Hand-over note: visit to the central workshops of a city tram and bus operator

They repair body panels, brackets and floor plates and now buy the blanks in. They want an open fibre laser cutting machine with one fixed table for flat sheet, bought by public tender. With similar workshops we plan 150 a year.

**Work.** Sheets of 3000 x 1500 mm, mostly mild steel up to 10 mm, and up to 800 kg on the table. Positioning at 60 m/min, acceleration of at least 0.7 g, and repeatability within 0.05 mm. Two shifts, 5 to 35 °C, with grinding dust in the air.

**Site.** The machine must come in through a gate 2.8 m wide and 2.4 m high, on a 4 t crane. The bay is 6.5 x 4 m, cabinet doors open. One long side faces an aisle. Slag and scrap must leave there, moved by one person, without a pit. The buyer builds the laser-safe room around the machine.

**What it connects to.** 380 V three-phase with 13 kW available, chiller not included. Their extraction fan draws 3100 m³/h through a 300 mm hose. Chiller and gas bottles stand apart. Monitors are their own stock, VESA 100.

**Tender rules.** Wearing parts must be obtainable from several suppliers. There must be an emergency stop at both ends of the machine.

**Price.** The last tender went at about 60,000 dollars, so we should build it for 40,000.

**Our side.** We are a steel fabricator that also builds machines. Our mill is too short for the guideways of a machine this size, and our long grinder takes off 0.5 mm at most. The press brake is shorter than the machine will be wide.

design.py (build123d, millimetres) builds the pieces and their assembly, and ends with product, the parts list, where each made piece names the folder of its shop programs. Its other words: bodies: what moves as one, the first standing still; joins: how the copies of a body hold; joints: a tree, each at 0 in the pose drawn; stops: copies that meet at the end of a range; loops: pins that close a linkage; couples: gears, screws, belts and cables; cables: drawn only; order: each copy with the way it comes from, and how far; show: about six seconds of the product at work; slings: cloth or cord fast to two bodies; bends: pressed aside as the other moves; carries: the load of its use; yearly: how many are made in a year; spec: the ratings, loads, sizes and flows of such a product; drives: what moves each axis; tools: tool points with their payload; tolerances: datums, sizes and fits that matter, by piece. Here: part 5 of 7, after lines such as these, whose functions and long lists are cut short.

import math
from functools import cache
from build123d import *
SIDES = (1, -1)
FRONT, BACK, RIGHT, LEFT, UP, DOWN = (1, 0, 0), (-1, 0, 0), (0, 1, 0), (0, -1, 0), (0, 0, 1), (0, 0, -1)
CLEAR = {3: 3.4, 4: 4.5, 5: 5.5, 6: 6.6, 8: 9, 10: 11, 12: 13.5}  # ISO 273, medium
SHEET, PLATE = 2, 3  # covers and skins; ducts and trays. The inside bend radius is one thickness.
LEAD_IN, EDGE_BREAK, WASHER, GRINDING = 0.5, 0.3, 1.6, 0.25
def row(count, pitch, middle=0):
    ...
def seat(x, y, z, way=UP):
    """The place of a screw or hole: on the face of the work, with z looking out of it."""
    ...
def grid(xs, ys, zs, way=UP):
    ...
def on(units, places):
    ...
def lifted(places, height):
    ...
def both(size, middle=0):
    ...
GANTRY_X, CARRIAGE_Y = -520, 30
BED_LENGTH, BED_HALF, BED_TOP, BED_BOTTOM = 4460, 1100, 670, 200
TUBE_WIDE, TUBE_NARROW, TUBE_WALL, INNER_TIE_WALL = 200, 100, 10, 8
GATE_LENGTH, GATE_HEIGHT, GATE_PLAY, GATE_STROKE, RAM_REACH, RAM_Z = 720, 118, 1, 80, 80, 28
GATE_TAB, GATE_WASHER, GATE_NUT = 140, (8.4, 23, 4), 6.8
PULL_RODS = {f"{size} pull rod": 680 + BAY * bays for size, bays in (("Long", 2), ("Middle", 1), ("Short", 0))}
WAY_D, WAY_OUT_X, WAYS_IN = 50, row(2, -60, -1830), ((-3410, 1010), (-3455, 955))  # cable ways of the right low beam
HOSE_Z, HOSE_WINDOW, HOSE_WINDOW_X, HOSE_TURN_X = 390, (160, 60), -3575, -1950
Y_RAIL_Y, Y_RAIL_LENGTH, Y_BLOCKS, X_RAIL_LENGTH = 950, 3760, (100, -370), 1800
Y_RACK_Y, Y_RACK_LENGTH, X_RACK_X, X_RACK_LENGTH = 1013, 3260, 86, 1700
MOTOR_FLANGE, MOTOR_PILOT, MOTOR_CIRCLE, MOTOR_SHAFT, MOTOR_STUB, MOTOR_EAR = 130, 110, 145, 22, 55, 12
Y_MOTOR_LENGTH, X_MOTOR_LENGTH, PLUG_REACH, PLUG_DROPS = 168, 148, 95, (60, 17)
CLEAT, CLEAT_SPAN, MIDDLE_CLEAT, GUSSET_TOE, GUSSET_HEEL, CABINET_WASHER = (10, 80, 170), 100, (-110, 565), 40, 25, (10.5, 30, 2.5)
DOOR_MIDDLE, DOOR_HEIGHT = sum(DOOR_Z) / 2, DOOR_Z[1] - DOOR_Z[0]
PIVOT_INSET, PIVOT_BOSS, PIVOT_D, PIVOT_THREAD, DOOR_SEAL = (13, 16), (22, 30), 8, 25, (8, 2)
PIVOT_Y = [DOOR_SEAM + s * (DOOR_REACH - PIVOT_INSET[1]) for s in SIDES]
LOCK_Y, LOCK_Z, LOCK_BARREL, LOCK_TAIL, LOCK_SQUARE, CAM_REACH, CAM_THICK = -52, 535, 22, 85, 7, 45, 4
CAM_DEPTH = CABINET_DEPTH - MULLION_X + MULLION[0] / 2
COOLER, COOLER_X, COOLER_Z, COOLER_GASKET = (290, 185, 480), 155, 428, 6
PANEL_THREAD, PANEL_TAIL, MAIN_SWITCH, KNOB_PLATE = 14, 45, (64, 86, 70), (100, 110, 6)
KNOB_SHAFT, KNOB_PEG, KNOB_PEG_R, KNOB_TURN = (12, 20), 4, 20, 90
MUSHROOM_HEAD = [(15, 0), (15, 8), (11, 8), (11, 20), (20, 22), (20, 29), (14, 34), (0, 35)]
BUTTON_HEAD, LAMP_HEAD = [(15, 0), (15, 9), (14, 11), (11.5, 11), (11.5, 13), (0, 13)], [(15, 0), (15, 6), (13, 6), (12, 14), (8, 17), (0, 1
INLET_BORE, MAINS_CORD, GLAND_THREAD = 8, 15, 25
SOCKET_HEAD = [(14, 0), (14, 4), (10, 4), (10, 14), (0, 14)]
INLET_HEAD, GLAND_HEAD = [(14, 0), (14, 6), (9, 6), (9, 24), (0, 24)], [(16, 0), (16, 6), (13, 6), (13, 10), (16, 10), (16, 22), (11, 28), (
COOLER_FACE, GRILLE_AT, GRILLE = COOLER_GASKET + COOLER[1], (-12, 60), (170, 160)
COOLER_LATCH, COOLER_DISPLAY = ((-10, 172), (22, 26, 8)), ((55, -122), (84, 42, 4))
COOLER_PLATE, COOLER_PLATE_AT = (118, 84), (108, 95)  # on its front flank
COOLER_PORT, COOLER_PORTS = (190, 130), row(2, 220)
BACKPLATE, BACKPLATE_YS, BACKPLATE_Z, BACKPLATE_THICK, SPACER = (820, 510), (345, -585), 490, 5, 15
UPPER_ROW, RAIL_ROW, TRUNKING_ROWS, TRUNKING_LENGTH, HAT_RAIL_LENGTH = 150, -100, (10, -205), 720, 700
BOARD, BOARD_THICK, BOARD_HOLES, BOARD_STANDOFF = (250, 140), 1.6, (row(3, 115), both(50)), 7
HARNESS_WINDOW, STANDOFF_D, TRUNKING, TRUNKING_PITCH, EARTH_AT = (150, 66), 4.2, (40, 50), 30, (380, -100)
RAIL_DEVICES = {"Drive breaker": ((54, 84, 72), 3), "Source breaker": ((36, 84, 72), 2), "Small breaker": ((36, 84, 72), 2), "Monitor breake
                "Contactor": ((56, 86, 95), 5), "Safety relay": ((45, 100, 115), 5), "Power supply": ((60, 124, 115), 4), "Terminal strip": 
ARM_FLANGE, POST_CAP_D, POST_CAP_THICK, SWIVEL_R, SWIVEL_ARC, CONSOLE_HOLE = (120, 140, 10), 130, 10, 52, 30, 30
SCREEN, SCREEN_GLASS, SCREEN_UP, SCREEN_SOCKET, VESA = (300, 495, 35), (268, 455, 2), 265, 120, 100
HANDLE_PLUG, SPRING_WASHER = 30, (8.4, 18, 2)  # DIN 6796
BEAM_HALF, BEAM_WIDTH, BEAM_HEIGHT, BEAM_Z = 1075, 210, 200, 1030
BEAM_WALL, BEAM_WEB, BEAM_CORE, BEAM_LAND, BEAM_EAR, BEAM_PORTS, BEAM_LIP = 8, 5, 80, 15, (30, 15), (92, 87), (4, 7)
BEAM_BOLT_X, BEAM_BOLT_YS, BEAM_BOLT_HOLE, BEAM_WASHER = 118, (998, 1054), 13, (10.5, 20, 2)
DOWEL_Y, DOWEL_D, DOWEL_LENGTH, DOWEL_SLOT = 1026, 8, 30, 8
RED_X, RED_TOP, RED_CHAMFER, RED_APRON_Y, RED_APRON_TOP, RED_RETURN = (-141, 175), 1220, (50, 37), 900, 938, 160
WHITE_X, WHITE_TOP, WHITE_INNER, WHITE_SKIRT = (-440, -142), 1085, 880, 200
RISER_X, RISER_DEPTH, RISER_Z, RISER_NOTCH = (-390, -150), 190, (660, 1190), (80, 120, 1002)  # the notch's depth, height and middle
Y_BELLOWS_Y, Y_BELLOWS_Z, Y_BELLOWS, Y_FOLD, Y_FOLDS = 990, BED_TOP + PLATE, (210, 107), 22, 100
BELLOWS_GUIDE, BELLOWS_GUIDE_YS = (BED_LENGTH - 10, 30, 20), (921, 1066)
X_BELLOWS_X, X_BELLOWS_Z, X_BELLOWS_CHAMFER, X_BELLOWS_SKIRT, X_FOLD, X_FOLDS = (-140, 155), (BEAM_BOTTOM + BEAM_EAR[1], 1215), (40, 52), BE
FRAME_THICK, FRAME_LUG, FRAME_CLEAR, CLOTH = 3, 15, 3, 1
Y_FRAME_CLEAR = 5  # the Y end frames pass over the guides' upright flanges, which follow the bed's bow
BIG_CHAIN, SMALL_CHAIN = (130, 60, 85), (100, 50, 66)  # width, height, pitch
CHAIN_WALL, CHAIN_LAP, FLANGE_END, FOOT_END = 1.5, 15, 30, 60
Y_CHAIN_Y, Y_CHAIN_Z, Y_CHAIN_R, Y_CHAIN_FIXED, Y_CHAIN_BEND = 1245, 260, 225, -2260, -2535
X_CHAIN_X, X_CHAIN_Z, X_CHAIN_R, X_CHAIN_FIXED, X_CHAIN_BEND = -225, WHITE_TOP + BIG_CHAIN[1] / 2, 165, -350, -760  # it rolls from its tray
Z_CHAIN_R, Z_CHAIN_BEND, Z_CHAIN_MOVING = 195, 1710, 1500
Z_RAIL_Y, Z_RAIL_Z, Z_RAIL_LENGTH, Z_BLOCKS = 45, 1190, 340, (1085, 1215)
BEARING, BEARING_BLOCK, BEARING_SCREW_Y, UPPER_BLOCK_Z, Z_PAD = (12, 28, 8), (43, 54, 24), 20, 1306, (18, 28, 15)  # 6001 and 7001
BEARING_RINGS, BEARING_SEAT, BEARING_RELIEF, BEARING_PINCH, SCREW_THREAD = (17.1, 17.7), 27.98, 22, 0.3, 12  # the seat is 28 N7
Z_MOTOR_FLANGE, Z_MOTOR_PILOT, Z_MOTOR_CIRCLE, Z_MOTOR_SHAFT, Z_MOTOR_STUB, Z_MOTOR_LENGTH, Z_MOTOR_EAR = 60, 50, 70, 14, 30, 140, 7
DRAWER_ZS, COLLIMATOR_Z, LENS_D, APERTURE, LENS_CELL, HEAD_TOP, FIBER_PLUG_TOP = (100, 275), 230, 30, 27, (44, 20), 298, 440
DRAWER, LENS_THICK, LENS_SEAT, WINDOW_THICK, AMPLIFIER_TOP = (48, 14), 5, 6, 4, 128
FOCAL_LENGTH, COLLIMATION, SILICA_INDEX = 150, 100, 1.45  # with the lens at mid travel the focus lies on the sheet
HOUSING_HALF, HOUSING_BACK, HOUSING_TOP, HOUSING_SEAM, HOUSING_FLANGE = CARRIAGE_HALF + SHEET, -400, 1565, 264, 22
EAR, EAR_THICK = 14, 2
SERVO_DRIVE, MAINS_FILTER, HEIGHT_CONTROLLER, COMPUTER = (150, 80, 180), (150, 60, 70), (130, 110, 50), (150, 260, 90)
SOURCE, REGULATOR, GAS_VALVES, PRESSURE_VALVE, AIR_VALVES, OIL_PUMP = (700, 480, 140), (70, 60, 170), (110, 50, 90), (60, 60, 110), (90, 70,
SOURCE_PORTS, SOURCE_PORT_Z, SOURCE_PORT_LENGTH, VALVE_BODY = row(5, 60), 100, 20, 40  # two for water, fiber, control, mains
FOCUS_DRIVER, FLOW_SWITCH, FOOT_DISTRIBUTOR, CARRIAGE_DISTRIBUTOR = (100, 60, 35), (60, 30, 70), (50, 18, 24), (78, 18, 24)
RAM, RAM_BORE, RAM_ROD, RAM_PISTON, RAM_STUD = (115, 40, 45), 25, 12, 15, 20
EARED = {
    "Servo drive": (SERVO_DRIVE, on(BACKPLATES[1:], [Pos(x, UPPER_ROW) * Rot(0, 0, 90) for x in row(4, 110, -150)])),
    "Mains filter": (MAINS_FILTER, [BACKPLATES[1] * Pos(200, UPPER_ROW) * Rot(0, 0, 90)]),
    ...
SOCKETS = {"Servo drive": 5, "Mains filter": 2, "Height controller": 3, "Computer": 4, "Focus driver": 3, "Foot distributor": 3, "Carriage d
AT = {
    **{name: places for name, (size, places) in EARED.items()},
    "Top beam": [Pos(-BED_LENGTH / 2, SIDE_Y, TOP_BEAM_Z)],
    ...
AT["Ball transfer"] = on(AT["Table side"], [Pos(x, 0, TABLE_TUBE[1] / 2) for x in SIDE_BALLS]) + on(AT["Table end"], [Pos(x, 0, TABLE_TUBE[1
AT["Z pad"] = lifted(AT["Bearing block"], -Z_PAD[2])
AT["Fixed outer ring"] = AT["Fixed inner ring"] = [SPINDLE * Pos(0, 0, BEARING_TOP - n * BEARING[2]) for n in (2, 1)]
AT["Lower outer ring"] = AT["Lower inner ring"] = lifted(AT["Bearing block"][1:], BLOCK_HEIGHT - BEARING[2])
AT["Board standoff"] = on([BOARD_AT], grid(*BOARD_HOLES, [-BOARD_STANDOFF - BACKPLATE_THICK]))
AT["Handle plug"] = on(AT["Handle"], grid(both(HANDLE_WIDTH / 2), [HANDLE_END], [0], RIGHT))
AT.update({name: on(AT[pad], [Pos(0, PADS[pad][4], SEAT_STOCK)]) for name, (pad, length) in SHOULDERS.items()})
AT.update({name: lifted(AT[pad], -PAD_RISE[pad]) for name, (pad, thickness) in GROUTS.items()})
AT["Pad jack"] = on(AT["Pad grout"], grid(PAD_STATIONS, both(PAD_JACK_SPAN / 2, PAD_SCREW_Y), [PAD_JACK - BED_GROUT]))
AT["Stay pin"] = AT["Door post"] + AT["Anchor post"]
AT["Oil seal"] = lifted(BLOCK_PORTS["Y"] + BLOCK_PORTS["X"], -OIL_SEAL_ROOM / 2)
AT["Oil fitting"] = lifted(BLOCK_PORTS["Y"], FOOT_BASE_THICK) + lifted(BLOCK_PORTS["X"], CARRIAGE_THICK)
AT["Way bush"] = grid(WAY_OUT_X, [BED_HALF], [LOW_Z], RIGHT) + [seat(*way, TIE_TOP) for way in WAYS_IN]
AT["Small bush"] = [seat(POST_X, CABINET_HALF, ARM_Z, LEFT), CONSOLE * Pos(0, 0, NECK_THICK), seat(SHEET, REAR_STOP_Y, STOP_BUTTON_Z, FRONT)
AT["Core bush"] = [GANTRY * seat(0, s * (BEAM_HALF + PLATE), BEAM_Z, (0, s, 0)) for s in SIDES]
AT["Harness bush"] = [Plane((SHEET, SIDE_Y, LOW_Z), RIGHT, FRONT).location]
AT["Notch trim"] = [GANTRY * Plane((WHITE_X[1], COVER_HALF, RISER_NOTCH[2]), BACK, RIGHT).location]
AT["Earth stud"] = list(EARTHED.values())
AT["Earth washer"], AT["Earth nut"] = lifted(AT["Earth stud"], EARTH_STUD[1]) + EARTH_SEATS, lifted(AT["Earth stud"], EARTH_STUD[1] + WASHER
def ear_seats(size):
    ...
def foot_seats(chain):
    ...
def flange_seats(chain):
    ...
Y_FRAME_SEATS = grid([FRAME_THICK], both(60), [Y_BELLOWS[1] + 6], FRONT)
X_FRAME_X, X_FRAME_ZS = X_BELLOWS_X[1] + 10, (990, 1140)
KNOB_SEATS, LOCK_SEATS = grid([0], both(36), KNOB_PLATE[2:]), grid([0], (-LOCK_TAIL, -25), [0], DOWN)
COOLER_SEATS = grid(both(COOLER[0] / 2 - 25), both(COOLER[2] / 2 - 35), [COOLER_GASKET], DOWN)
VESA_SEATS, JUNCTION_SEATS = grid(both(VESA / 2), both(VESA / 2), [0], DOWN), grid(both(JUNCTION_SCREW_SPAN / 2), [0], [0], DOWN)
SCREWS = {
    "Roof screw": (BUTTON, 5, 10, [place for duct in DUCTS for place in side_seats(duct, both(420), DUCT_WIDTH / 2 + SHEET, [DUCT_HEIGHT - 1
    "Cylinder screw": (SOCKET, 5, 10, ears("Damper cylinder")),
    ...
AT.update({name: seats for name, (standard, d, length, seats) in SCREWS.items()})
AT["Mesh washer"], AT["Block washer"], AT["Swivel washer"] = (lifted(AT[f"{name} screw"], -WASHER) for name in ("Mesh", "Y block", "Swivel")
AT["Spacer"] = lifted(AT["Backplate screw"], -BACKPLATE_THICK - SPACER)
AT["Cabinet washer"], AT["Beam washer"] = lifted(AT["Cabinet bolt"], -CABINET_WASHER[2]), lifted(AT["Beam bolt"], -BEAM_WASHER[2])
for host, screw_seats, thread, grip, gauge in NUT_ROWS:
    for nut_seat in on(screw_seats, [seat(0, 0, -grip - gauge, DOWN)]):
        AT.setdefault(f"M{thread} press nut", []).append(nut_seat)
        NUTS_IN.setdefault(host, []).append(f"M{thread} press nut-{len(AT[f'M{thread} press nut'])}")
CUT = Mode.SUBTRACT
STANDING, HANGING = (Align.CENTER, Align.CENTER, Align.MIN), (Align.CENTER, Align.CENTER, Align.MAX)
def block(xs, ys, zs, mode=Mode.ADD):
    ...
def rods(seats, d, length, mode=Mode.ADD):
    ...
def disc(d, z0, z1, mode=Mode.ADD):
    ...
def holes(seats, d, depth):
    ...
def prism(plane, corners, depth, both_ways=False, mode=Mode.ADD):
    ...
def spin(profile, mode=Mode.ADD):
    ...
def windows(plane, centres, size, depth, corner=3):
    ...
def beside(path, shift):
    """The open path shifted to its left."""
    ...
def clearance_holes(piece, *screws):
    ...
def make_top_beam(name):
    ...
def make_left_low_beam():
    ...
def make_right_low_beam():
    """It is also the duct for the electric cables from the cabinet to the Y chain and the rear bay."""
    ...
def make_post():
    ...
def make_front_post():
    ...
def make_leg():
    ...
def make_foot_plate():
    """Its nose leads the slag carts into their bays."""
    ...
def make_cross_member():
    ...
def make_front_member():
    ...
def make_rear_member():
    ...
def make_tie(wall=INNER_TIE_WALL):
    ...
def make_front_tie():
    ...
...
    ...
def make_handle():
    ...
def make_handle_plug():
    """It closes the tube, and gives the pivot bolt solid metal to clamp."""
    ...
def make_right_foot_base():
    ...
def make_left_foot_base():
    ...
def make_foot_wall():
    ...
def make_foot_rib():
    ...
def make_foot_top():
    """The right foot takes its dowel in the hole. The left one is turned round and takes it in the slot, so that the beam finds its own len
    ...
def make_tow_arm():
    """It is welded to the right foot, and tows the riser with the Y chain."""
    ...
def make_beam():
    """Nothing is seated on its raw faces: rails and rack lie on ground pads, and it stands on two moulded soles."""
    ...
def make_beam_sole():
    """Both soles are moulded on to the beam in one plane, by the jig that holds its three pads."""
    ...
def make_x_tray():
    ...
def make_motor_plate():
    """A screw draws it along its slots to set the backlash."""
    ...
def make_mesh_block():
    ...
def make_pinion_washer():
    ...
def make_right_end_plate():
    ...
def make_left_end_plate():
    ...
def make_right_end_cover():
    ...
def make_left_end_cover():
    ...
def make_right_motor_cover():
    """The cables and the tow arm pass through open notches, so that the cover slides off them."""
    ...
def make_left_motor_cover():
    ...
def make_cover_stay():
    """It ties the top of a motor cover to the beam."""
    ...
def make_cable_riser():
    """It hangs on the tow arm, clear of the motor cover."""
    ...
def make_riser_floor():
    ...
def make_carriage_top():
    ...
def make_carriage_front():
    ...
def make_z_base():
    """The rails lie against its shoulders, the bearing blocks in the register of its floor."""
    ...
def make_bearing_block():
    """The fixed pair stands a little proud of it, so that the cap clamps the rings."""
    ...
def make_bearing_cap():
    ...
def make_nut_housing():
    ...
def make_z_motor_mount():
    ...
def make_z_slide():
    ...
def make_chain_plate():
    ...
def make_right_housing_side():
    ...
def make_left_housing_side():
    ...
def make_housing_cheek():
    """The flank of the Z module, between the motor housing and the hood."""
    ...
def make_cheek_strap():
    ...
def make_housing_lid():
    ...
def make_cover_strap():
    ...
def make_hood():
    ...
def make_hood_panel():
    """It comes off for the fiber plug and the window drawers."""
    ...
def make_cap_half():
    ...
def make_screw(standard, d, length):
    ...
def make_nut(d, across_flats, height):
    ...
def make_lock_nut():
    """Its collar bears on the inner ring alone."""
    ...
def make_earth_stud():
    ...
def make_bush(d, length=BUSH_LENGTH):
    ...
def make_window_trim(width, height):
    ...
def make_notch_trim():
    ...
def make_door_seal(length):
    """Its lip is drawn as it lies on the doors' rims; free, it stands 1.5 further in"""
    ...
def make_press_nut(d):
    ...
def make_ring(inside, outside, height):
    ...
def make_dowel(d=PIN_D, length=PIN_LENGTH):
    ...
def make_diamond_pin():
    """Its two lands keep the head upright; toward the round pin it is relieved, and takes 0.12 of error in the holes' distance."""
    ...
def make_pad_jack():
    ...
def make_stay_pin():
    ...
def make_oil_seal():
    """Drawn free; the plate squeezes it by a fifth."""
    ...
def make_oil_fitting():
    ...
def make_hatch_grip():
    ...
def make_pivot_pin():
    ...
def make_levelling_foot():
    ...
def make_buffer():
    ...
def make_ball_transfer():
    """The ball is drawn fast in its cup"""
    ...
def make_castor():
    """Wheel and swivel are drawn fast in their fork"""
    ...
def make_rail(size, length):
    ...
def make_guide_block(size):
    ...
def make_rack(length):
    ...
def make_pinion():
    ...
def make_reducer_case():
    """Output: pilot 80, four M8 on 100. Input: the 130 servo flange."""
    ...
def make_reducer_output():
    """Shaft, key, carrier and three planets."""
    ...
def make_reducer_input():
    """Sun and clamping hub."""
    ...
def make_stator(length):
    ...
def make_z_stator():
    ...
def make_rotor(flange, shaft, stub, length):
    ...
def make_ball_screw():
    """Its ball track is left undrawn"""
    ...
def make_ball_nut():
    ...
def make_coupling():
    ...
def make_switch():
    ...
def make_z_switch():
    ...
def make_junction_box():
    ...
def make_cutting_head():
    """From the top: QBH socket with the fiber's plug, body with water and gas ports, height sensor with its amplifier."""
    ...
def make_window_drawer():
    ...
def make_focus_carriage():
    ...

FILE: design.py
def make_lens(focal_length):
    """Plano-convex, of fused silica."""
    radius = (SILICA_INDEX - 1) * focal_length
    crown = LENS_THICK + radius - math.sqrt(radius ** 2 - (APERTURE / 2) ** 2)
    with BuildPart() as lens:
        with BuildSketch(Plane.XZ):
            with BuildLine():
                Polyline((0, crown), (0, 0), (LENS_D / 2, 0), (LENS_D / 2, LENS_THICK), (APERTURE / 2, LENS_THICK))
                TangentArc((0, crown), (APERTURE / 2, LENS_THICK), tangent=(1, 0))
            make_face()
        revolve(axis=Axis.Z)
    return lens.part


def make_protective_window():
    with BuildPart() as window:
        disc(LENS_D, 0, WINDOW_THICK)
    return window.part


def make_ceramic_ring():
    with BuildPart() as ring:
        spin([(5.5, 10), (11, 10), (11, 17), (14, 17), (14, 22), (4, 22), (4, 15), (5.5, 15)])
    return ring.part


def make_locking_ring():
    with BuildPart() as ring:
        spin([(11, 15), (17, 15), (17, 24), (14, 24), (14, 17), (11, 17)])
    return ring.part


def make_nozzle():
    with BuildPart() as nozzle:
        spin([(0.75, 0), (2.5, 0), (12, 6), (14, 6), (14, 10), (5.5, 10), (5.5, 15), (4, 15), (0.75, 2)])
    return nozzle.part


# Bought: bellows and drag chains

def pleats(plane, path, length, fold, folds):
    """Coated cloth, folded inward from the path, between two end frames."""
    span = length - 2 * FRAME_THICK
    crest, valley = (Face(Wire.make_polygon(beside(path, depth) + beside(path, depth + CLOTH)[::-1])) for depth in (0, fold))
    loft([plane.offset(FRAME_THICK + span * k / (2 * folds)) * (valley if k % 2 else crest) for k in range(2 * folds + 1)], ruled=True)


def make_y_bellows(length):
    half, height = Y_BELLOWS[0] / 2, Y_BELLOWS[1]
    with BuildPart() as bellows:
        pleats(Plane.YZ, [(half, 0), (half, height), (-half, height), (-half, 0)], length, Y_FOLD, Y_FOLDS)
    return bellows.part


def make_y_frame():
    half, height = Y_BELLOWS[0] / 2, Y_BELLOWS[1]
    with BuildPart() as frame:
        block((0, FRAME_THICK), both(half), (BELLOWS_GUIDE[2] - PLATE + Y_FRAME_CLEAR, height + FRAME_LUG))
        block((0, FRAME_THICK), both(half - Y_FOLD - 3), (0, height - Y_FOLD - 3), CUT)
        holes(Y_FRAME_SEATS, CLEAR[4], FRAME_THICK)
    return frame.part


def make_x_bellows(length):
    (back, front), (bottom, top), (run, drop) = X_BELLOWS_X, X_BELLOWS_Z, X_BELLOWS_CHAMFER
    with BuildPart() as bellows:
        pleats(Plane.XZ.offset(-length), [(front, bottom), (front, top - drop), (front - run, top), (back, top), (back, X_BELLOWS_SKIRT)], length, X_FOLD, X_FOLDS)
    return bellows.part


def make_x_frame():
    (back, front), top, (run, drop), width = X_BELLOWS_X, X_BELLOWS_Z[1], X_BELLOWS_CHAMFER, X_FOLD + 3
    bottom, skirt = (z + BEAM_LIP[1] + FRAME_CLEAR for z in (X_BELLOWS_Z[0], X_BELLOWS_SKIRT))
    outside = [(front + FRAME_LUG + 1, bottom), (front + FRAME_LUG + 1, top - drop), (front - run + 10, top), (back, top), (back, skirt)]
    inside = [(back + width, skirt), (back + width, top - width), (front - width - 10, top - width), (front - width, top - 2 * width), (front - width, bottom)]
    with BuildPart() as frame:
        prism(Plane.XZ, outside + inside, FRAME_THICK / 2, True)
        holes(grid([X_FRAME_X], [FRAME_THICK / 2], X_FRAME_ZS, RIGHT), CLEAR[4], FRAME_THICK)
    return frame.part


def make_chain(chain, radius, fixed_run, moving_run):
    width, height, pitch = chain
    with BuildLine() as path:
        Line((moving_run, radius), (0, radius))
        ThreePointArc((0, radius), (-radius, 0), (0, -radius))
        Line((0, -radius), (fixed_run, -radius))
    line = path.wire()
    count = round(line.length / pitch)
    stations = [(CHAIN_LAP + k * (line.length - 2 * CHAIN_LAP) / count) / line.length for k in range(count + 1)]
    pins = [Plane(line @ t, line % t, UP).location for t in stations]
    with BuildPart() as links:
        with BuildSketch(Plane((moving_run, radius, 0), UP, BACK)):
            Rectangle(width, height)
            Rectangle(width - 2 * CHAIN_WALL, height - 2 * CHAIN_WALL, mode=CUT)
        sweep(path=line)
        with Locations(*pins[1:-1]):
            Box(6, height + 2, width - 2 * CHAIN_WALL, mode=CUT)
        rods(on(pins, [seat(0, 0, s * width / 2, (0, 0, s)) for s in SIDES]), 0.4 * height, CHAIN_WALL)
    return links.part


def chain_cheeks(plane, chain):
    """The end bracket's eyes, which take the pins of the last link; the plane's y runs into the chain."""
    width, height, pitch = chain
    for side in SIDES:
        with BuildSketch(plane.offset(side * width / 2)) as cheek:
            Rectangle(height - 20, 4 * CHAIN_LAP)
            with Locations((0, CHAIN_LAP)):
                Circle(0.2 * height, mode=CUT)
        extrude(cheek.sketch, side * CHAIN_WALL)


def make_chain_foot(chain):
    with BuildPart() as foot:
        block((0, FOOT_END), both(chain[0] / 2), (0, chain[1]))
        block((0, FOOT_END), both(chain[0] / 2 - CHAIN_WALL), (CHAIN_WALL, chain[1]), CUT)
        chain_cheeks(Plane((0, 0, chain[1] / 2), DOWN, RIGHT), chain)
        holes(foot_seats(chain), CLEAR[5], CHAIN_WALL)
    return foot.part


def make_chain_flange(chain):
    with BuildPart() as flange:
        Box(chain[0], chain[1], FLANGE_END, align=STANDING)
        Box(chain[0] + 36, chain[1] - 20, FRAME_THICK, align=STANDING)
        Box(chain[0] - 2 * CHAIN_WALL, chain[1] - 2 * CHAIN_WALL, FLANGE_END, align=STANDING, mode=CUT)
        chain_cheeks(Plane((0, 0, FLANGE_END), RIGHT, FRONT), chain)
        holes(flange_seats(chain), CLEAR[5], FRAME_THICK)
    return flange.part


# Bought: cabinet fittings and supply units

def eared_case(size):
    Box(*size, align=STANDING)
    Box(size[0] + 2 * EAR, size[1], EAR_THICK, align=STANDING)
    holes(ear_seats(size), CLEAR[5], EAR_THICK)


def make_device(name):
    """A plain case with a row of sockets on its face."""
    size, sockets = EARED[name][0], SOCKETS[name]
    with BuildPart() as unit:
        eared_case(size)
        with Locations(*grid(row(sockets, size[0] / (sockets + 0.5)), [0], [size[2]])):
            Box(size[0] / (sockets + 2), min(size[1] / 2, 30), 8, align=STANDING)
    return unit.part


def make_servo_drive():
    length, width, height = SERVO_DRIVE
    with BuildPart() as drive:
        add(make_device("Servo drive"))
        with Locations(*grid([0], [width / 2], row(8, 16, height / 2))):  # fins
            Box(length, 36, 10, mode=CUT)
    return drive.part


def make_laser_source():
    length, width, height = SOURCE
    with BuildPart() as source:
        eared_case(SOURCE)
        for y in both(width / 2 - 100):  # handles
            block((-length / 2 - 40, -length / 2), both(6, y), (20, height - 20))
            block((-length / 2 - 28, -length / 2), both(6, y), (32, height - 32), CUT)
        rods(grid([-length / 2], (-20, 40), [height / 2 + 30], BACK), 28, 18)  # key switch and stop button
        rods(grid([length / 2], SOURCE_PORTS, [SOURCE_PORT_Z], FRONT), 20, SOURCE_PORT_LENGTH)
    return source.part


def make_valve_unit(size, coils):
    """A manifold with round coils or bowls standing on it."""
    with BuildPart() as unit:
        eared_case((*size[:2], VALVE_BODY))
        rods(grid(row(coils, size[0] / coils), [0], [VALVE_BODY]), 0.8 * min(size[0] / coils, size[1]), size[2] - VALVE_BODY)
    return unit.part


def make_damper_cylinder():
    with BuildPart() as barrel:
        eared_case(RAM)
        rods([seat(-(GATE_STROKE + RAM_PISTON) / 2, 0, RAM_Z - PLATE, FRONT)], RAM_BORE + 0.04, GATE_STROKE + RAM_PISTON, CUT)
        rods([seat(0, 0, RAM_Z - PLATE, FRONT)], RAM_ROD + 0.04, RAM[0], CUT)
    return barrel.part


def make_damper_piston():
    back = -RAM_REACH - (GATE_STROKE + RAM_PISTON) / 2
    with BuildPart() as piston:
        rods([seat(back, 0, 0, FRONT)], RAM_BORE, RAM_PISTON)
        rods([seat(back, 0, 0, FRONT)], RAM_ROD, -back)
        rods([seat(0, 0, 0, FRONT)], 8, RAM_STUD)
    return piston.part


def make_hat_rail():
    """EN 60715, 35 x 7.5"""
    flank = [(13.5, 0), (13.5, 6.5), (17.5, 6.5), (17.5, 7.5), (12.5, 7.5), (12.5, 1)]
    with BuildPart() as rail:
        prism(Plane.YZ, flank + [(-y, z) for y, z in flank[::-1]], HAT_RAIL_LENGTH / 2, True)
        clearance_holes("Hat rail", "Hat rail screw")
    return rail.part


def make_rail_device(size, poles):
    """It clips over the hat rail's lips, and has a terminal for each pole above and below."""
    width, length, height = size
    flank = [(17, 4), (length / 2, 4), (length / 2, 0.7 * height), (length / 4, 0.7 * height), (length / 4, height)]
    with BuildPart() as device:
        prism(Plane.YZ, [(17.6, 7.5), (17.6, 6.4), (17, 6.4), *flank, *[(-y, z) for y, z in flank[::-1]], (-17, 6.4), (-17.6, 6.4), (-17.6, 7.5)], width / 2, True)
        holes(grid(row(poles, width / poles), both(3 * length / 8), [0.7 * height]), 5, 4)
    return device.part


def make_trunking():
    with BuildPart() as trunking:
        Box(TRUNKING_LENGTH, *TRUNKING, align=STANDING)
        block(both(TRUNKING_LENGTH), both(TRUNKING[0] / 2 - SHEET), (SHEET, TRUNKING[1]), CUT)
        with Locations(*grid(row(TRUNKING_LENGTH // TRUNKING_PITCH - 1, TRUNKING_PITCH), [0], [12])):
            Box(10, *TRUNKING, align=STANDING, mode=CUT)
        clearance_holes("Trunking", "Trunking screw")
    return trunking.part


def make_panel_unit(head, passage=0, barrel=22):
    """Whatever sits in a panel's hole, on a threaded barrel."""
    with BuildPart() as unit:
        spin([(0, -PANEL_TAIL), (9, -PANEL_TAIL), (9, -PANEL_THREAD), (barrel / 2, -PANEL_THREAD), (barrel / 2, 0), *head])
        if passage:
            disc(passage, -PANEL_TAIL, PANEL_TAIL, CUT)
    return unit.part


def make_main_switch():
    with BuildPart() as switch:
        Box(*MAIN_SWITCH, align=HANGING)
        holes(lifted(KNOB_SEATS, -6), 4, 12)
        disc(KNOB_SHAFT[0] + 0.04, -KNOB_SHAFT[1], 0, CUT)
    return switch.part


def make_main_switch_plate():
    with BuildPart() as plate:
        Box(*KNOB_PLATE, align=STANDING)
        fillet(plate.edges().filter_by(Axis.Z), 8)
        disc(KNOB_SHAFT[0] + 0.04, 0, KNOB_PLATE[2], CUT)
        holes(KNOB_SEATS, CLEAR[4], KNOB_PLATE[2])
        with BuildSketch() as track:
            with BuildLine() as arc:
                CenterArc((0, 0), KNOB_PEG_R, 0, KNOB_TURN)
            SlotArc(arc.wire(), KNOB_PEG + 0.04)
        extrude(track.sketch, KNOB_PLATE[2], dir=UP, mode=CUT)
    return plate.part


def make_main_switch_knob():
    """Drawn switched on; its peg ends the quarter turn."""
    underside = KNOB_PLATE[2] + 0.05
    with BuildPart() as knob:
        disc(58, underside, 18)
        block(both(7), both(27), (underside, 36))
        disc(KNOB_SHAFT[0], -KNOB_SHAFT[1], underside)
        rods([seat(KNOB_PEG_R, 0, 1)], KNOB_PEG, KNOB_PLATE[2])
    return knob.part


def make_lock_case():
    with BuildPart() as case:
        block(both(14), (-LOCK_TAIL - 20, 20), (0, 8))
        fillet(case.edges().filter_by(Axis.Z), 6)
        disc(LOCK_BARREL, 0.1 - CAM_DEPTH, 0)
        disc(12.04, -CAM_DEPTH, 8, CUT)
        holes(LOCK_SEATS, 4, 7.5)
    return case.part


def make_lock_handle():
    with BuildPart() as handle:
        block(both(10), (-LOCK_TAIL - 12, 14), (8, 17))
        fillet(handle.edges().filter_by(Axis.Z), 5)
        disc(12, -CAM_DEPTH, 8)
        block(both(LOCK_SQUARE / 2), both(LOCK_SQUARE / 2), (0.2 - CAM_DEPTH - CAM_THICK, 0))
        holes([seat(0, 0, -CAM_DEPTH - CAM_THICK, DOWN)], 5, 13)
    return handle.part


def make_cooler():
    width, depth, height = COOLER
    with BuildPart() as cooler:
        block(both(width / 2), both(height / 2), (COOLER_GASKET, COOLER_FACE))
        fillet(cooler.edges().group_by(Axis.Z)[-1].sort_by(Axis.Y)[1:], 16)
        block(both(width / 2 - 2), both(height / 2 - 2), (COOLER_GASKET + 20, COOLER_FACE - 18), CUT)
        with Locations((*GRILLE_AT, COOLER_FACE)):  # the filter's frame
            Box(GRILLE[0] + 24, GRILLE[1] + 24, 6, align=STANDING)
            Box(*GRILLE, 6, align=STANDING, mode=CUT)
        windows(Plane.XY.offset(COOLER_GASKET), [(0, y) for y in COOLER_PORTS], COOLER_PORT, 21, 10)
        holes(COOLER_SEATS, 6, 15)
    return cooler.part


def make_cooler_gasket():
    with BuildPart() as gasket:
        Box(COOLER[0] + 6, COOLER[2] - 4, COOLER_GASKET, align=STANDING)
        windows(Plane.XY, [(0, y) for y in COOLER_PORTS], COOLER_PORT, COOLER_GASKET, 10)
        clearance_holes("Cooler gasket", "Cooler screw")
    return gasket.part


def make_cooler_grille():
    with BuildPart() as grille:
        with Locations((*GRILLE_AT, COOLER_FACE)):
            Box(*GRILLE, 5, align=STANDING)
        with Locations((*GRILLE_AT, COOLER_FACE + 1)):
            with GridLocations(GRILLE[0] / 8, GRILLE[1] / 8, 8, 8):
                Box(GRILLE[0] / 8 - 5, GRILLE[1] / 8 - 5, 4, align=STANDING, mode=CUT)
    return grille.part


def make_cooler_fitting(at, size):
    with BuildPart() as fitting:
        with Locations((*at, COOLER_FACE)):
            Box(*size, align=STANDING)
        fillet(fitting.edges().filter_by(Axis.Z), 3)
    return fitting.part


def make_cooler_plate():
    with BuildPart() as plate:
        with BuildSketch(Plane.YZ.offset(COOLER[0] / 2)):
            with Locations(COOLER_PLATE_AT):
                RectangleRounded(*COOLER_PLATE, 3)
        extrude(amount=1)
    return plate.part


def make_screen():
    with BuildPart() as screen:
        Box(*SCREEN, align=STANDING)
        fillet(screen.edges().filter_by(Axis.Z), 14)
        with Locations((0, 0, SCREEN[2])):
            Box(*SCREEN_GLASS, align=HANGING, mode=CUT)
        holes(VESA_SEATS, 4, 10)  # VESA 100
    return screen.part


def make_screen_glass():
    with BuildPart() as glass:
        with Locations((0, 0, SCREEN[2])):
            Box(*SCREEN_GLASS, align=HANGING)
    return glass.part


def make_mouse():
    with BuildPart() as mouse:
        Box(62, 105, 30, align=STANDING)
        fillet(mouse.edges().filter_by(Axis.Z), 28)
        fillet(mouse.edges().group_by(Axis.Z)[-1], 20)
    return mouse.part


def placed(name, piece):
    return [place * piece for place in AT[name]]


def screws(name):
    return placed(name, make_screw(*SCREWS[name][:3]))


if __name__ == "__main__":
    assembly = Compound(children=[
        *placed("Servo drive", make_servo_drive()),  # Servo drive
        *placed("Mains filter", make_device("Mains filter")),  # Mains filter
        *placed("Height controller", make_device("Height controller")),  # Height controller
        *placed("Computer", make_device("Computer")),  # Computer
        *placed("Focus driver", make_device("Focus driver")),  # Focus driver
        *placed("Foot distributor", make_device("Foot distributor")),  # Foot distributor
        *placed("Carriage distributor", make_device("Carriage distributor")),  # Carriage distributor
        *placed("Laser source", make_laser_source()),  # Laser source
        *placed("Filter regulator", make_valve_unit(REGULATOR, 1)),  # Filter regulator
        *placed("Gas valves", make_valve_unit(GAS_VALVES, 3)),  # Gas valves
        *placed("Pressure valve", make_valve_unit(PRESSURE_VALVE, 1)),  # Pressure valve
        *placed("Air valves", make_valve_unit(AIR_VALVES, 3)),  # Air valves
        *placed("Oil pump", make_valve_unit(OIL_PUMP, 1)),  # Oil pump
        *placed("Flow switch", make_valve_unit(FLOW_SWITCH, 1)),  # Flow switch
        *placed("Damper cylinder", make_damper_cylinder()),  # Damper cylinder
        *placed("Top beam", make_top_beam("Top beam")),  # Top beam
        *placed("Left top beam", make_top_beam("Left top beam")),  # Left top beam
        *placed("Right low beam", make_right_low_beam()),  # Right low beam
        *placed("Left low beam", make_left_low_beam()),  # Left low beam
        *placed("Post", make_post()),  # Post
        *placed("Front post", make_front_post()),  # Front post
        *placed("Leg", make_leg()),  # Leg
        *placed("Foot plate", make_foot_plate()),  # Foot plate
        *placed("Levelling foot", make_levelling_foot()),  # Levelling foot
        *placed("Foot nut", make_nut(24, 36, 12)),  # Foot nut
        *placed("Front member", make_front_member()),  # Front member
        *placed("Cross member", make_cross_member()),  # Cross member
        *placed("Rear member", make_rear_member()),  # Rear member
        *placed("Front tie", make_front_tie()),  # Front tie
        *placed("Tie", make_tie()),  # Tie
        *placed("Rear tie", make_rear_tie()),  # Rear tie
        *placed("Ridge", make_ridge()),  # Ridge
        *placed("Lifting lug", make_lifting_lug()),  # Lifting lug
        *placed("Hopper end", make_hopper_end()),  # Hopper end
        *placed("Hopper side", make_hopper_side()),  # Hopper side
        *placed("Duct", make_duct()),  # Duct
        *placed("Duct tail", make_duct_tail()),  # Duct tail
        *placed("Right tail wall", make_right_tail_wall()),  # Right tail wall
        *placed("Left tail wall", make_left_tail_wall()),  # Left tail wall
        *placed("Bulkhead", make_bulkhead()),  # Bulkhead
        *placed("Duct cap", make_duct_cap()),  # Duct cap
        *placed("Duct roof", make_duct_roof()),  # Duct roof
        *placed("Damper gate", make_damper_gate()),  # Damper gate
        *placed("Damper piston", make_damper_piston()),  # Damper piston
        *placed("Long pull rod", make_pull_rod(PULL_RODS["Long pull rod"])),  # Long pull rod
        *placed("Middle pull rod", make_pull_rod(PULL_RODS["Middle pull rod"])),  # Middle pull rod
        *placed("Short pull rod", make_pull_rod(PULL_RODS["Short pull rod"])),  # Short pull rod
        *placed("Gate washer", make_ring(*GATE_WASHER)),  # Gate washer
        *placed("Gate nut", make_nut(8, 13, GATE_NUT)),  # Gate nut
        *placed("Rail pad", make_rail_pad()),  # Rail pad
        *placed("Rack pad", make_rack_pad()),  # Rack pad
        *placed("Pad grout", make_pad_grout()),  # Pad grout
        *placed("Pad jack", make_pad_jack()),  # Pad jack
        *placed("X rail pad", make_x_pad("X rail pad", "X rail screw")),  # X rail pad
        *placed("X rack pad", make_x_pad("X rack pad", "X rack screw")),  # X rack pad
        *placed("X rail grout", make_x_grout("X rail grout", "X rail screw")),  # X rail grout
        *placed("X rack grout", make_x_grout("X rack grout", "X rack screw")),  # X rack grout
        *placed("Y rail shoulder", make_shoulder("Y rail shoulder")),  # Y rail shoulder
        *placed("Y rack shoulder", make_shoulder("Y rack shoulder")),  # Y rack shoulder
        *placed("X rail shoulder", make_shoulder("X rail shoulder")),  # X rail shoulder
        *placed("X rack shoulder", make_shoulder("X rack shoulder")),  # X rack shoulder
        *placed("Bellows guide", make_bellows_guide()),  # Bellows guide
        *placed("Cart stop", make_cart_stop()),  # Cart stop
        *placed("Limit flag", make_limit_flag()),  # Limit flag
        *placed("Table seat", make_table_seat()),  # Table seat
        *placed("Table lug", make_table_lug()),  # Table lug
        *placed("Table side", make_table_side()),  # Table side
        *placed("Table end", make_table_end()),  # Table end
        *placed("Table tie", make_table_tie()),  # Table tie
        *placed("Comb", make_comb()),  # Comb
        *placed("Slat", make_slat()),  # Slat
        *placed("Work sheet", make_work_sheet()),  # Work sheet
        *placed("Shelf", make_shelf()),  # Shelf
        *placed("Rear deck", make_rear_deck()),  # Rear deck
        *placed("Bearer", make_bearer()),  # Bearer
        *placed("Hatch", make_hatch()),  # Hatch
        *placed("Hatch grip", make_hatch_grip()),  # Hatch grip
        *placed("Rear panel", make_rear_panel()),  # Rear panel
        *placed("Exhaust spigot", make_exhaust_spigot()),  # Exhaust spigot
        *placed("Service inlet", make_panel_unit(INLET_HEAD, INLET_BORE)),  # Service inlet
        *placed("Inlet nut", make_nut(22, 27, 6)),  # Inlet nut
        *placed("Alarm socket", make_panel_unit(SOCKET_HEAD)),  # Alarm socket
        *placed("Room socket", make_panel_unit(SOCKET_HEAD)),  # Room socket
        *placed("Left skin", make_left_skin()),  # Left skin
        *placed("Right skin", make_right_skin()),  # Right skin
        *placed("Rear skin", make_rear_skin()),  # Rear skin
        *placed("Right rear skin", make_right_rear_skin()),  # Right rear skin
        *placed("Window trim", make_window_trim(*HOSE_WINDOW)),  # Window trim
        *placed("Hose cover", make_hose_cover()),  # Hose cover
        *placed("Hose cover end", make_hose_cover_end()),  # Hose cover end
        *placed("Feed cover", make_feed_cover()),  # Feed cover
        *placed("Feed cover front", make_feed_cover_front()),  # Feed cover front
        *placed("Feed cover back", make_feed_cover_back()),  # Feed cover back
        *placed("Y tray", make_y_tray()),  # Y tray
        *placed("Y rail", make_rail(30, Y_RAIL_LENGTH)),  # Y rail
        *placed("Y block", make_guide_block(30)),  # Y block
        *placed("Y rack", make_rack(Y_RACK_LENGTH)),  # Y rack
        *placed("Y stop", make_y_stop()),  # Y stop
        *placed("X stop", make_x_stop()),  # X stop
        *placed("Y buffer", make_buffer()),  # Y buffer
        *placed("X buffer", make_buffer()),  # X buffer
        *placed("Y striker", make_y_striker()),  # Y striker
        *placed("X striker", make_x_striker()),  # X striker
        *placed("X flag", make_x_flag()),  # X flag
        *placed("Right shell", make_right_shell()),  # Right shell
        *placed("Left shell", make_left_shell()),  # Left shell
        *placed("Right cabinet end", make_right_cabinet_end()),  # Right cabinet end
        *placed("Left cabinet end", make_left_cabinet_end()),  # Left cabinet end
        *placed("Cabinet front", make_cabinet_front()),  # Cabinet front
        *placed("Mullion", make_mullion()),  # Mullion
        *placed("Cleat", make_cleat()),  # Cleat
        *placed("Gusset", make_gusset()),  # Gusset
        *placed("Door post", make_door_post()),  # Door post
        *placed("Anchor post", make_anchor_post()),  # Anchor post
        *placed("Door stay", make_door_stay()),  # Door stay
        *placed("Stay pin", make_stay_pin()),  # Stay pin
        *placed("Pivot boss", make_pivot_boss()),  # Pivot boss
        *placed("Pivot pin", make_pivot_pin()),  # Pivot pin
        *placed("Pivot washer", make_ring(8.4, 16, WASHER)),  # Pivot washer
        *placed("Long seal", make_door_seal(PIVOT_Y[0] - PIVOT_Y[1] - PIVOT_BOSS[1])),  # Long seal
        *placed("Short seal", make_door_seal(DOOR_HEIGHT)),  # Short seal
        *placed("Right door", make_right_door()),  # Right door
        *placed("Left door", make_left_door()),  # Left door
        *placed("Lock case", make_lock_case()),  # Lock case
        *placed("Lock handle", make_lock_handle()),  # Lock handle
        *placed("Lock cam", make_lock_cam()),  # Lock cam
        *placed("Deck", make_deck()),  # Deck
        *placed("Stop button", make_panel_unit(MUSHROOM_HEAD)),  # Stop button
        *placed("Push button", make_panel_unit(BUTTON_HEAD)),  # Push button
        *placed("Power lamp", make_panel_unit(LAMP_HEAD)),  # Power lamp
        *placed("Ring nut", make_ring(22, 29, 6)),  # Ring nut
        *placed("Main switch", make_main_switch()),  # Main switch
        *placed("Main switch plate", make_main_switch_plate()),  # Main switch plate
        *placed("Main switch knob", make_main_switch_knob()),  # Main switch knob
        *placed("Mains gland", make_panel_unit(GLAND_HEAD, MAINS_CORD, GLAND_THREAD)),  # Mains gland
        *placed("Gland nut", make_nut(GLAND_THREAD, 32, 6)),  # Gland nut
        *placed("Cooler", make_cooler()),  # Cooler
        *placed("Cooler gasket", make_cooler_gasket()),  # Cooler gasket
        *placed("Cooler grille", make_cooler_grille()),  # Cooler grille
        *placed("Cooler latch", make_cooler_fitting(*COOLER_LATCH)),  # Cooler latch
        *placed("Cooler plate", make_cooler_plate()),  # Cooler plate
        *placed("Cooler display", make_cooler_fitting(*COOLER_DISPLAY)),  # Cooler display
        *placed("Right backplate", make_right_backplate()),  # Right backplate
        *placed("Left backplate", make_left_backplate()),  # Left backplate
        *placed("Trunking", make_trunking()),  # Trunking
        *placed("Hat rail", make_hat_rail()),  # Hat rail
        *placed("Drive breaker", make_rail_device(*RAIL_DEVICES["Drive breaker"])),  # Drive breaker
        *placed("Source breaker", make_rail_device(*RAIL_DEVICES["Source breaker"])),  # Source breaker
        *placed("Small breaker", make_rail_device(*RAIL_DEVICES["Small breaker"])),  # Small breaker
        *placed("Monitor breaker", make_rail_device(*RAIL_DEVICES["Monitor breaker"])),  # Monitor breaker
        *placed("Monitor socket", make_rail_device(*RAIL_DEVICES["Monitor socket"])),  # Monitor socket
        *placed("Contactor", make_rail_device(*RAIL_DEVICES["Contactor"])),  # Contactor
        *placed("Safety relay", make_rail_device(*RAIL_DEVICES["Safety relay"])),  # Safety relay
        *placed("Power supply", make_rail_device(*RAIL_DEVICES["Power supply"])),  # Power supply
        *placed("Terminal strip", make_rail_device(*RAIL_DEVICES["Terminal strip"])),  # Terminal strip
        *placed("Interface board", make_interface_board()),  # Interface board
        *placed("Arm flange", make_arm_flange()),  # Arm flange
        *placed("Console arm", make_console_arm()),  # Console arm
        *placed("Console post", make_console_post()),  # Console post
        *placed("Post cap", make_post_cap()),  # Post cap
        *placed("Keyboard tray", make_keyboard_tray()),  # Keyboard tray
        *placed("Screen neck", make_screen_neck()),  # Screen neck
        *placed("Screen", make_screen()),  # Screen
        *placed("Screen glass", make_screen_glass()),  # Screen glass
        *placed("Mouse", make_mouse()),  # Mouse
        *placed("Cart pan", make_cart_pan()),  # Cart pan
        *placed("Cart side", make_cart_side()),  # Cart side
        *placed("Castor", make_castor()),  # Castor
        *placed("Castor nut", make_nut(12, 18, 12)),  # Castor nut
        *placed("Handle lug", make_handle_lug()),  # Handle lug
        *placed("Handle", make_handle()),  # Handle
        *placed("Handle washer", make_ring(*SPRING_WASHER)),  # Handle washer
        *placed("Handle nut", make_nut(8, 13, 9.2)),  # Handle nut
        *placed("Right foot base", make_right_foot_base()),  # Right foot base
        *placed("Left foot base", make_left_foot_base()),  # Left foot base

        *placed("Foot wall", make_foot_wall()),  # Foot wall
        *placed("Foot rib", make_foot_rib()),  # Foot rib
        *placed("Foot top", make_foot_top()),  # Foot top
        *placed("Beam", make_beam()),  # Beam
        *placed("Dowel", make_dowel(DOWEL_D, DOWEL_LENGTH)),  # Dowel
        *placed("Beam sole", make_beam_sole()),  # Beam sole
        *placed("Carriage pin", make_dowel()),  # Carriage pin
        *placed("Z base pin", make_dowel()),  # Z base pin
        *placed("Z mount pin", make_dowel()),  # Z mount pin
        *placed("Head pin", make_dowel()),  # Head pin
        *placed("Diamond pin", make_diamond_pin()),  # Diamond pin
        *placed("X rail", make_rail(25, X_RAIL_LENGTH)),  # X rail
        *placed("X block", make_guide_block(25)),  # X block
        *placed("X rack", make_rack(X_RACK_LENGTH)),  # X rack
        *placed("X tray", make_x_tray()),  # X tray
        *placed("Y switch", make_switch()),  # Y switch
        *placed("Y switch nut", make_nut(12, 18, 6)),  # Y switch nut
        *placed("X switch", make_switch()),  # X switch
        *placed("X switch nut", make_nut(12, 18, 6)),  # X switch nut
        *placed("Motor plate", make_motor_plate()),  # Motor plate
        *placed("Mesh block", make_mesh_block()),  # Mesh block
        *placed("Oil seal", make_oil_seal()),  # Oil seal
        *placed("Oil fitting", make_oil_fitting()),  # Oil fitting
        *placed("Drip fitting", make_oil_fitting()),  # Drip fitting
        *placed("Reducer case", make_reducer_case()),  # Reducer case
        *placed("Reducer input", make_reducer_input()),  # Reducer input
        *placed("Reducer output", make_reducer_output()),  # Reducer output
        *placed("Pinion", make_pinion()),  # Pinion
        *placed("Pinion washer", make_pinion_washer()),  # Pinion washer
        *placed("Y stator", make_stator(Y_MOTOR_LENGTH)),  # Y stator
        *placed("Y rotor", make_rotor(MOTOR_FLANGE, MOTOR_SHAFT, MOTOR_STUB, Y_MOTOR_LENGTH)),  # Y rotor
        *placed("X stator", make_stator(X_MOTOR_LENGTH)),  # X stator
        *placed("X rotor", make_rotor(MOTOR_FLANGE, MOTOR_SHAFT, MOTOR_STUB, X_MOTOR_LENGTH)),  # X rotor
        *placed("Right end plate", make_right_end_plate()),  # Right end plate
        *placed("Right end cover", make_right_end_cover()),  # Right end cover
        *placed("Right motor cover", make_right_motor_cover()),  # Right motor cover
        *placed("Left end plate", make_left_end_plate()),  # Left end plate
        *placed("Left end cover", make_left_end_cover()),  # Left end cover
        *placed("Left motor cover", make_left_motor_cover()),  # Left motor cover
        *placed("Cover stay", make_cover_stay()),  # Cover stay
        *placed("Cable riser", make_cable_riser()),  # Cable riser
        *placed("Riser floor", make_riser_floor()),  # Riser floor
        *placed("Tow arm", make_tow_arm()),  # Tow arm
        *placed("Carriage top", make_carriage_top()),  # Carriage top
        *placed("Carriage front", make_carriage_front()),  # Carriage front
        *placed("Z base", make_z_base()),  # Z base
        *placed("Z rail", make_rail(15, Z_RAIL_LENGTH)),  # Z rail
        *placed("Z block", make_guide_block(15)),  # Z block
        *placed("Bearing block", make_bearing_block()),  # Bearing block
        *placed("Bearing cap", make_bearing_cap()),  # Bearing cap
        *placed("Screw nut", make_lock_nut()),  # Screw nut
        *placed("Ball screw", make_ball_screw()),  # Ball screw
        *placed("Ball nut", make_ball_nut()),  # Ball nut
        *placed("Nut housing", make_nut_housing()),  # Nut housing
        *placed("Coupling", make_coupling()),  # Coupling
        *placed("Z motor mount", make_z_motor_mount()),  # Z motor mount
        *placed("Z stator", make_z_stator()),  # Z stator
        *placed("Z rotor", make_rotor(Z_MOTOR_FLANGE, Z_MOTOR_SHAFT, Z_MOTOR_STUB, Z_MOTOR_LENGTH)),  # Z rotor
        *placed("Z slide", make_z_slide()),  # Z slide
        *placed("Z switch", make_z_switch()),  # Z switch
        *placed("Chain plate", make_chain_plate()),  # Chain plate
        *placed("Cutting head", make_cutting_head()),  # Cutting head
        *placed("Ceramic ring", make_ceramic_ring()),  # Ceramic ring
        *placed("Locking ring", make_locking_ring()),  # Locking ring
        *placed("Nozzle", make_nozzle()),  # Nozzle
        *placed("Window drawer", make_window_drawer()),  # Window drawer
        *placed("Protective window", make_protective_window()),  # Protective window
        *placed("Collimator", make_lens(COLLIMATION)),  # Collimator
        *placed("Focus carriage", make_focus_carriage()),  # Focus carriage
        *placed("Focus lens", make_lens(FOCAL_LENGTH)),  # Focus lens
        *placed("Right housing side", make_right_housing_side()),  # Right housing side
        *placed("Left housing side", make_left_housing_side()),  # Left housing side
        *placed("Housing lid", make_housing_lid()),  # Housing lid
        *placed("Hood", make_hood()),  # Hood
        *placed("Hood panel", make_hood_panel()),  # Hood panel
        *placed("Cover strap", make_cover_strap()),  # Cover strap
        *placed("Housing cheek", make_housing_cheek()),  # Housing cheek
        *placed("Cheek strap", make_cheek_strap()),  # Cheek strap
        *placed("Cap half", make_cap_half()),  # Cap half
        *placed("Junction box", make_junction_box()),  # Junction box
        *placed("Y front bellows", make_y_bellows(-GANTRY_X - RED_X[1])),  # Y front bellows
        *placed("Y rear bellows", make_y_bellows(BED_LENGTH + GANTRY_X + WHITE_X[0])),  # Y rear bellows
        *placed("Y bed frame", make_y_frame()),  # Y bed frame
        *placed("Y gantry frame", make_y_frame()),  # Y gantry frame
        *placed("X right bellows", make_x_bellows(BEAM_HALF - HOUSING_HALF - CARRIAGE_Y)),  # X right bellows
        *placed("X left bellows", make_x_bellows(BEAM_HALF - HOUSING_HALF + CARRIAGE_Y)),  # X left bellows
        *placed("X beam frame", make_x_frame()),  # X beam frame
        *placed("X carriage frame", make_x_frame()),  # X carriage frame
        *placed("Y chain", make_chain(BIG_CHAIN, Y_CHAIN_R, Y_CHAIN_FIXED - Y_CHAIN_BEND, GANTRY_X + RISER_X[0] - FLANGE_END - Y_CHAIN_BEND)),  # Y chain
        *placed("X chain", make_chain(BIG_CHAIN, X_CHAIN_R, X_CHAIN_FIXED - X_CHAIN_BEND, CARRIAGE_Y - HOUSING_HALF - FLANGE_END - X_CHAIN_BEND)),  # X chain
        *placed("Z chain", make_chain(SMALL_CHAIN, Z_CHAIN_R, Z_CHAIN_BEND - HOUSING_TOP - FLANGE_END, Z_CHAIN_BEND - Z_CHAIN_MOVING)),  # Z chain
        *placed("Y chain foot", make_chain_foot(BIG_CHAIN)),  # Y chain foot
        *placed("X chain foot", make_chain_foot(BIG_CHAIN)),  # X chain foot
        *placed("Z chain foot", make_chain_foot(SMALL_CHAIN)),  # Z chain foot
        *placed("Y chain flange", make_chain_flange(BIG_CHAIN)),  # Y chain flange
        *placed("X chain flange", make_chain_flange(BIG_CHAIN)),  # X chain flange
        *placed("Z chain flange", make_chain_flange(SMALL_CHAIN)),  # Z chain flange
        *placed("Ball transfer", make_ball_transfer()),  # Ball transfer
        *placed("Z pad", make_ring(*Z_PAD)),  # Z pad
        *placed("Fixed outer ring", make_ring(BEARING_RINGS[1], *BEARING[1:])),  # Fixed outer ring
        *placed("Fixed inner ring", make_ring(BEARING[0], BEARING_RINGS[0], BEARING[2])),  # Fixed inner ring
        *placed("Lower outer ring", make_ring(BEARING_RINGS[1], *BEARING[1:])),  # Lower outer ring
        *placed("Lower inner ring", make_ring(BEARING[0], BEARING_RINGS[0], BEARING[2])),  # Lower inner ring
        *placed("Board standoff", make_ring(3, STANDOFF_D, BACKPLATE_THICK + BOARD_STANDOFF)),  # Board standoff
        *placed("Handle plug", make_handle_plug()),  # Handle plug
        *placed("Way bush", make_bush(WAY_D, TUBE_WALL + 2)),  # Way bush
        *placed("Small bush", make_bush(CONSOLE_HOLE, 16)),  # Small bush
        *placed("Core bush", make_bush(BEAM_CORE - 2 * BEAM_WEB, PLATE)),  # Core bush
        *placed("Harness bush", make_window_trim(*HARNESS_WINDOW)),  # Harness bush
        *placed("Notch trim", make_notch_trim()),  # Notch trim
        *placed("Earth stud", make_earth_stud()),  # Earth stud
        *placed("Earth washer", make_ring(6.4, 12, WASHER)),  # Earth washer
        *placed("Earth nut", make_nut(6, 10, 5.2)),  # Earth nut
        *screws("Roof screw"),  # Roof screw
        *screws("Cylinder screw"),  # Cylinder screw
        *screws("Y rail screw"),  # Y rail screw
        *screws("Y rack screw"),  # Y rack screw
        *screws("Y stop screw"),  # Y stop screw
        *screws("X stop screw"),  # X stop screw
        *screws("Table bolt"),  # Table bolt
        *screws("Transfer screw"),  # Transfer screw
        *screws("Supply unit screw"),  # Supply unit screw
        *screws("Rear deck screw"),  # Rear deck screw
        *screws("Rear panel screw"),  # Rear panel screw
        *screws("Skin screw"),  # Skin screw
        *screws("Y tray screw"),  # Y tray screw
        *screws("Cabinet bolt"),  # Cabinet bolt
        *screws("Backplate screw"),  # Backplate screw
        *screws("Device screw"),  # Device screw
        *screws("Hat rail screw"),  # Hat rail screw
        *screws("Trunking screw"),  # Trunking screw
        *screws("Earth screw"),  # Earth screw
        *screws("Board screw"),  # Board screw
        *screws("Cooler screw"),  # Cooler screw
        *screws("Knob screw"),  # Knob screw
        *screws("Lock screw"),  # Lock screw
        *screws("Cam screw"),  # Cam screw
        *screws("Deck screw"),  # Deck screw
        *screws("Arm screw"),  # Arm screw
        *screws("Swivel screw"),  # Swivel screw
        *screws("Screen screw"),  # Screen screw
        *screws("Handle bolt"),  # Handle bolt
        *screws("Y block screw"),  # Y block screw
        *screws("Beam bolt"),  # Beam bolt
        *screws("X rail screw"),  # X rail screw
        *screws("X rack screw"),  # X rack screw
        *screws("X flag screw"),  # X flag screw
        *screws("Gate screw"),  # Gate screw
        *screws("Pad screw"),  # Pad screw
        *screws("Y striker screw"),  # Y striker screw
        *screws("X striker screw"),  # X striker screw
        *screws("Bearer screw"),  # Bearer screw
        *screws("Grip screw"),  # Grip screw
        *screws("Hose cover screw"),  # Hose cover screw
        *screws("Feed cover screw"),  # Feed cover screw
        *screws("Feed wall screw"),  # Feed wall screw
        *screws("Cleat bolt"),  # Cleat bolt
        *screws("Distributor screw"),  # Distributor screw
        *screws("Mesh block screw"),  # Mesh block screw
        *screws("Draw screw"),  # Draw screw
        *screws("X tray screw"),  # X tray screw
        *screws("End plate screw"),  # End plate screw
        *screws("End cover screw"),  # End cover screw
        *screws("Cover top screw"),  # Cover top screw
        *screws("Motor cover screw"),  # Motor cover screw
        *screws("Stay screw"),  # Stay screw
        *screws("Skirt screw"),  # Skirt screw
        *screws("Riser screw"),  # Riser screw
        *screws("Reducer screw"),  # Reducer screw
        *screws("Motor screw"),  # Motor screw
        *screws("Hub screw"),  # Hub screw
        *screws("Pinion screw"),  # Pinion screw
        *screws("Mesh screw"),  # Mesh screw
        *screws("Top block screw"),  # Top block screw
        *screws("Front block screw"),  # Front block screw
        *screws("Carriage screw"),  # Carriage screw
        *screws("Z base screw"),  # Z base screw
        *screws("Z rail screw"),  # Z rail screw
        *screws("Z block screw"),  # Z block screw
        *screws("Bearing block screw"),  # Bearing block screw
        *screws("Bearing cap screw"),  # Bearing cap screw
        *screws("Ball nut screw"),  # Ball nut screw
        *screws("Nut housing screw"),  # Nut housing screw
        *screws("Coupling screw"),  # Coupling screw
        *screws("Z mount screw"),  # Z mount screw
        *screws("Z motor screw"),  # Z motor screw
        *screws("Z switch screw"),  # Z switch screw
        *screws("Z flag"),  # Z flag
        *screws("Chain plate screw"),  # Chain plate screw
        *screws("Head screw"),  # Head screw
        *screws("Housing screw"),  # Housing screw
        *screws("Lid screw"),  # Lid screw
        *screws("Strap screw"),  # Strap screw
        *screws("Cheek screw"),  # Cheek screw
        *screws("Brace screw"),  # Brace screw
        *screws("Hood screw"),  # Hood screw
        *screws("Cap screw"),  # Cap screw
        *screws("Hood panel screw"),  # Hood panel screw
        *screws("Junction screw"),  # Junction screw
        *screws("Y bed frame screw"),  # Y bed frame screw
        *screws("Y gantry frame screw"),  # Y gantry frame screw
        *screws("X beam frame screw"),  # X beam frame screw
        *screws("X carriage frame screw"),  # X carriage frame screw
        *screws("Y chain foot screw"),  # Y chain foot screw
        *screws("X chain foot screw"),  # X chain foot screw
        *screws("Z chain foot screw"),  # Z chain foot screw
        *screws("Y chain flange screw"),  # Y chain flange screw
        *screws("X chain flange screw"),  # X chain flange screw
        *screws("Z chain flange screw"),  # Z chain flange screw
        *placed("Mesh washer", make_ring(8.4, 16, WASHER)),  # Mesh washer
        *placed("Block washer", make_ring(8.4, 16, WASHER)),  # Block washer
        *placed("Swivel washer", make_ring(8.4, 16, WASHER)),  # Swivel washer
        *placed("Cabinet washer", make_ring(*CABINET_WASHER)),  # Cabinet washer
        *placed("Beam washer", make_ring(*BEAM_WASHER)),  # Beam washer
        *placed("Spacer", make_ring(CLEAR[6], 14, SPACER)),  # Spacer
        *placed("M5 press nut", make_press_nut(5)),  # M5 press nut
        *placed("M4 press nut", make_press_nut(4)),  # M4 press nut
    ])


# What the pieces are

def copies(*names):
    """A name stands for all its copies."""
    return [copy for name in names for copy in ([f"{name}-{k + 1}" for k in range(len(AT[name]))] if name in AT else [name])]


def share(k, units, *names):
    """The copies that belong to the k-th of several like units."""
    return [copy for name in names for copy in copies(name)[k * len(AT[name]) // units:(k + 1) * len(AT[name]) // units]]


def made(material, finish, *names):
    return {name: {"folder": name.lower().replace(" ", "_"), "material": material, "finish": finish} for name in names}


def standard(what, *names):
    return {name: {"bought": what} for name in names}


def unit(what, *parts):
    """A bought unit, and for each of its parts the name, finish, grams and whatever else there is to say."""
    return {name: {"bought": what, "finish": finish, "grams": grams, **dict(*more)} for name, finish, grams, *more in parts}
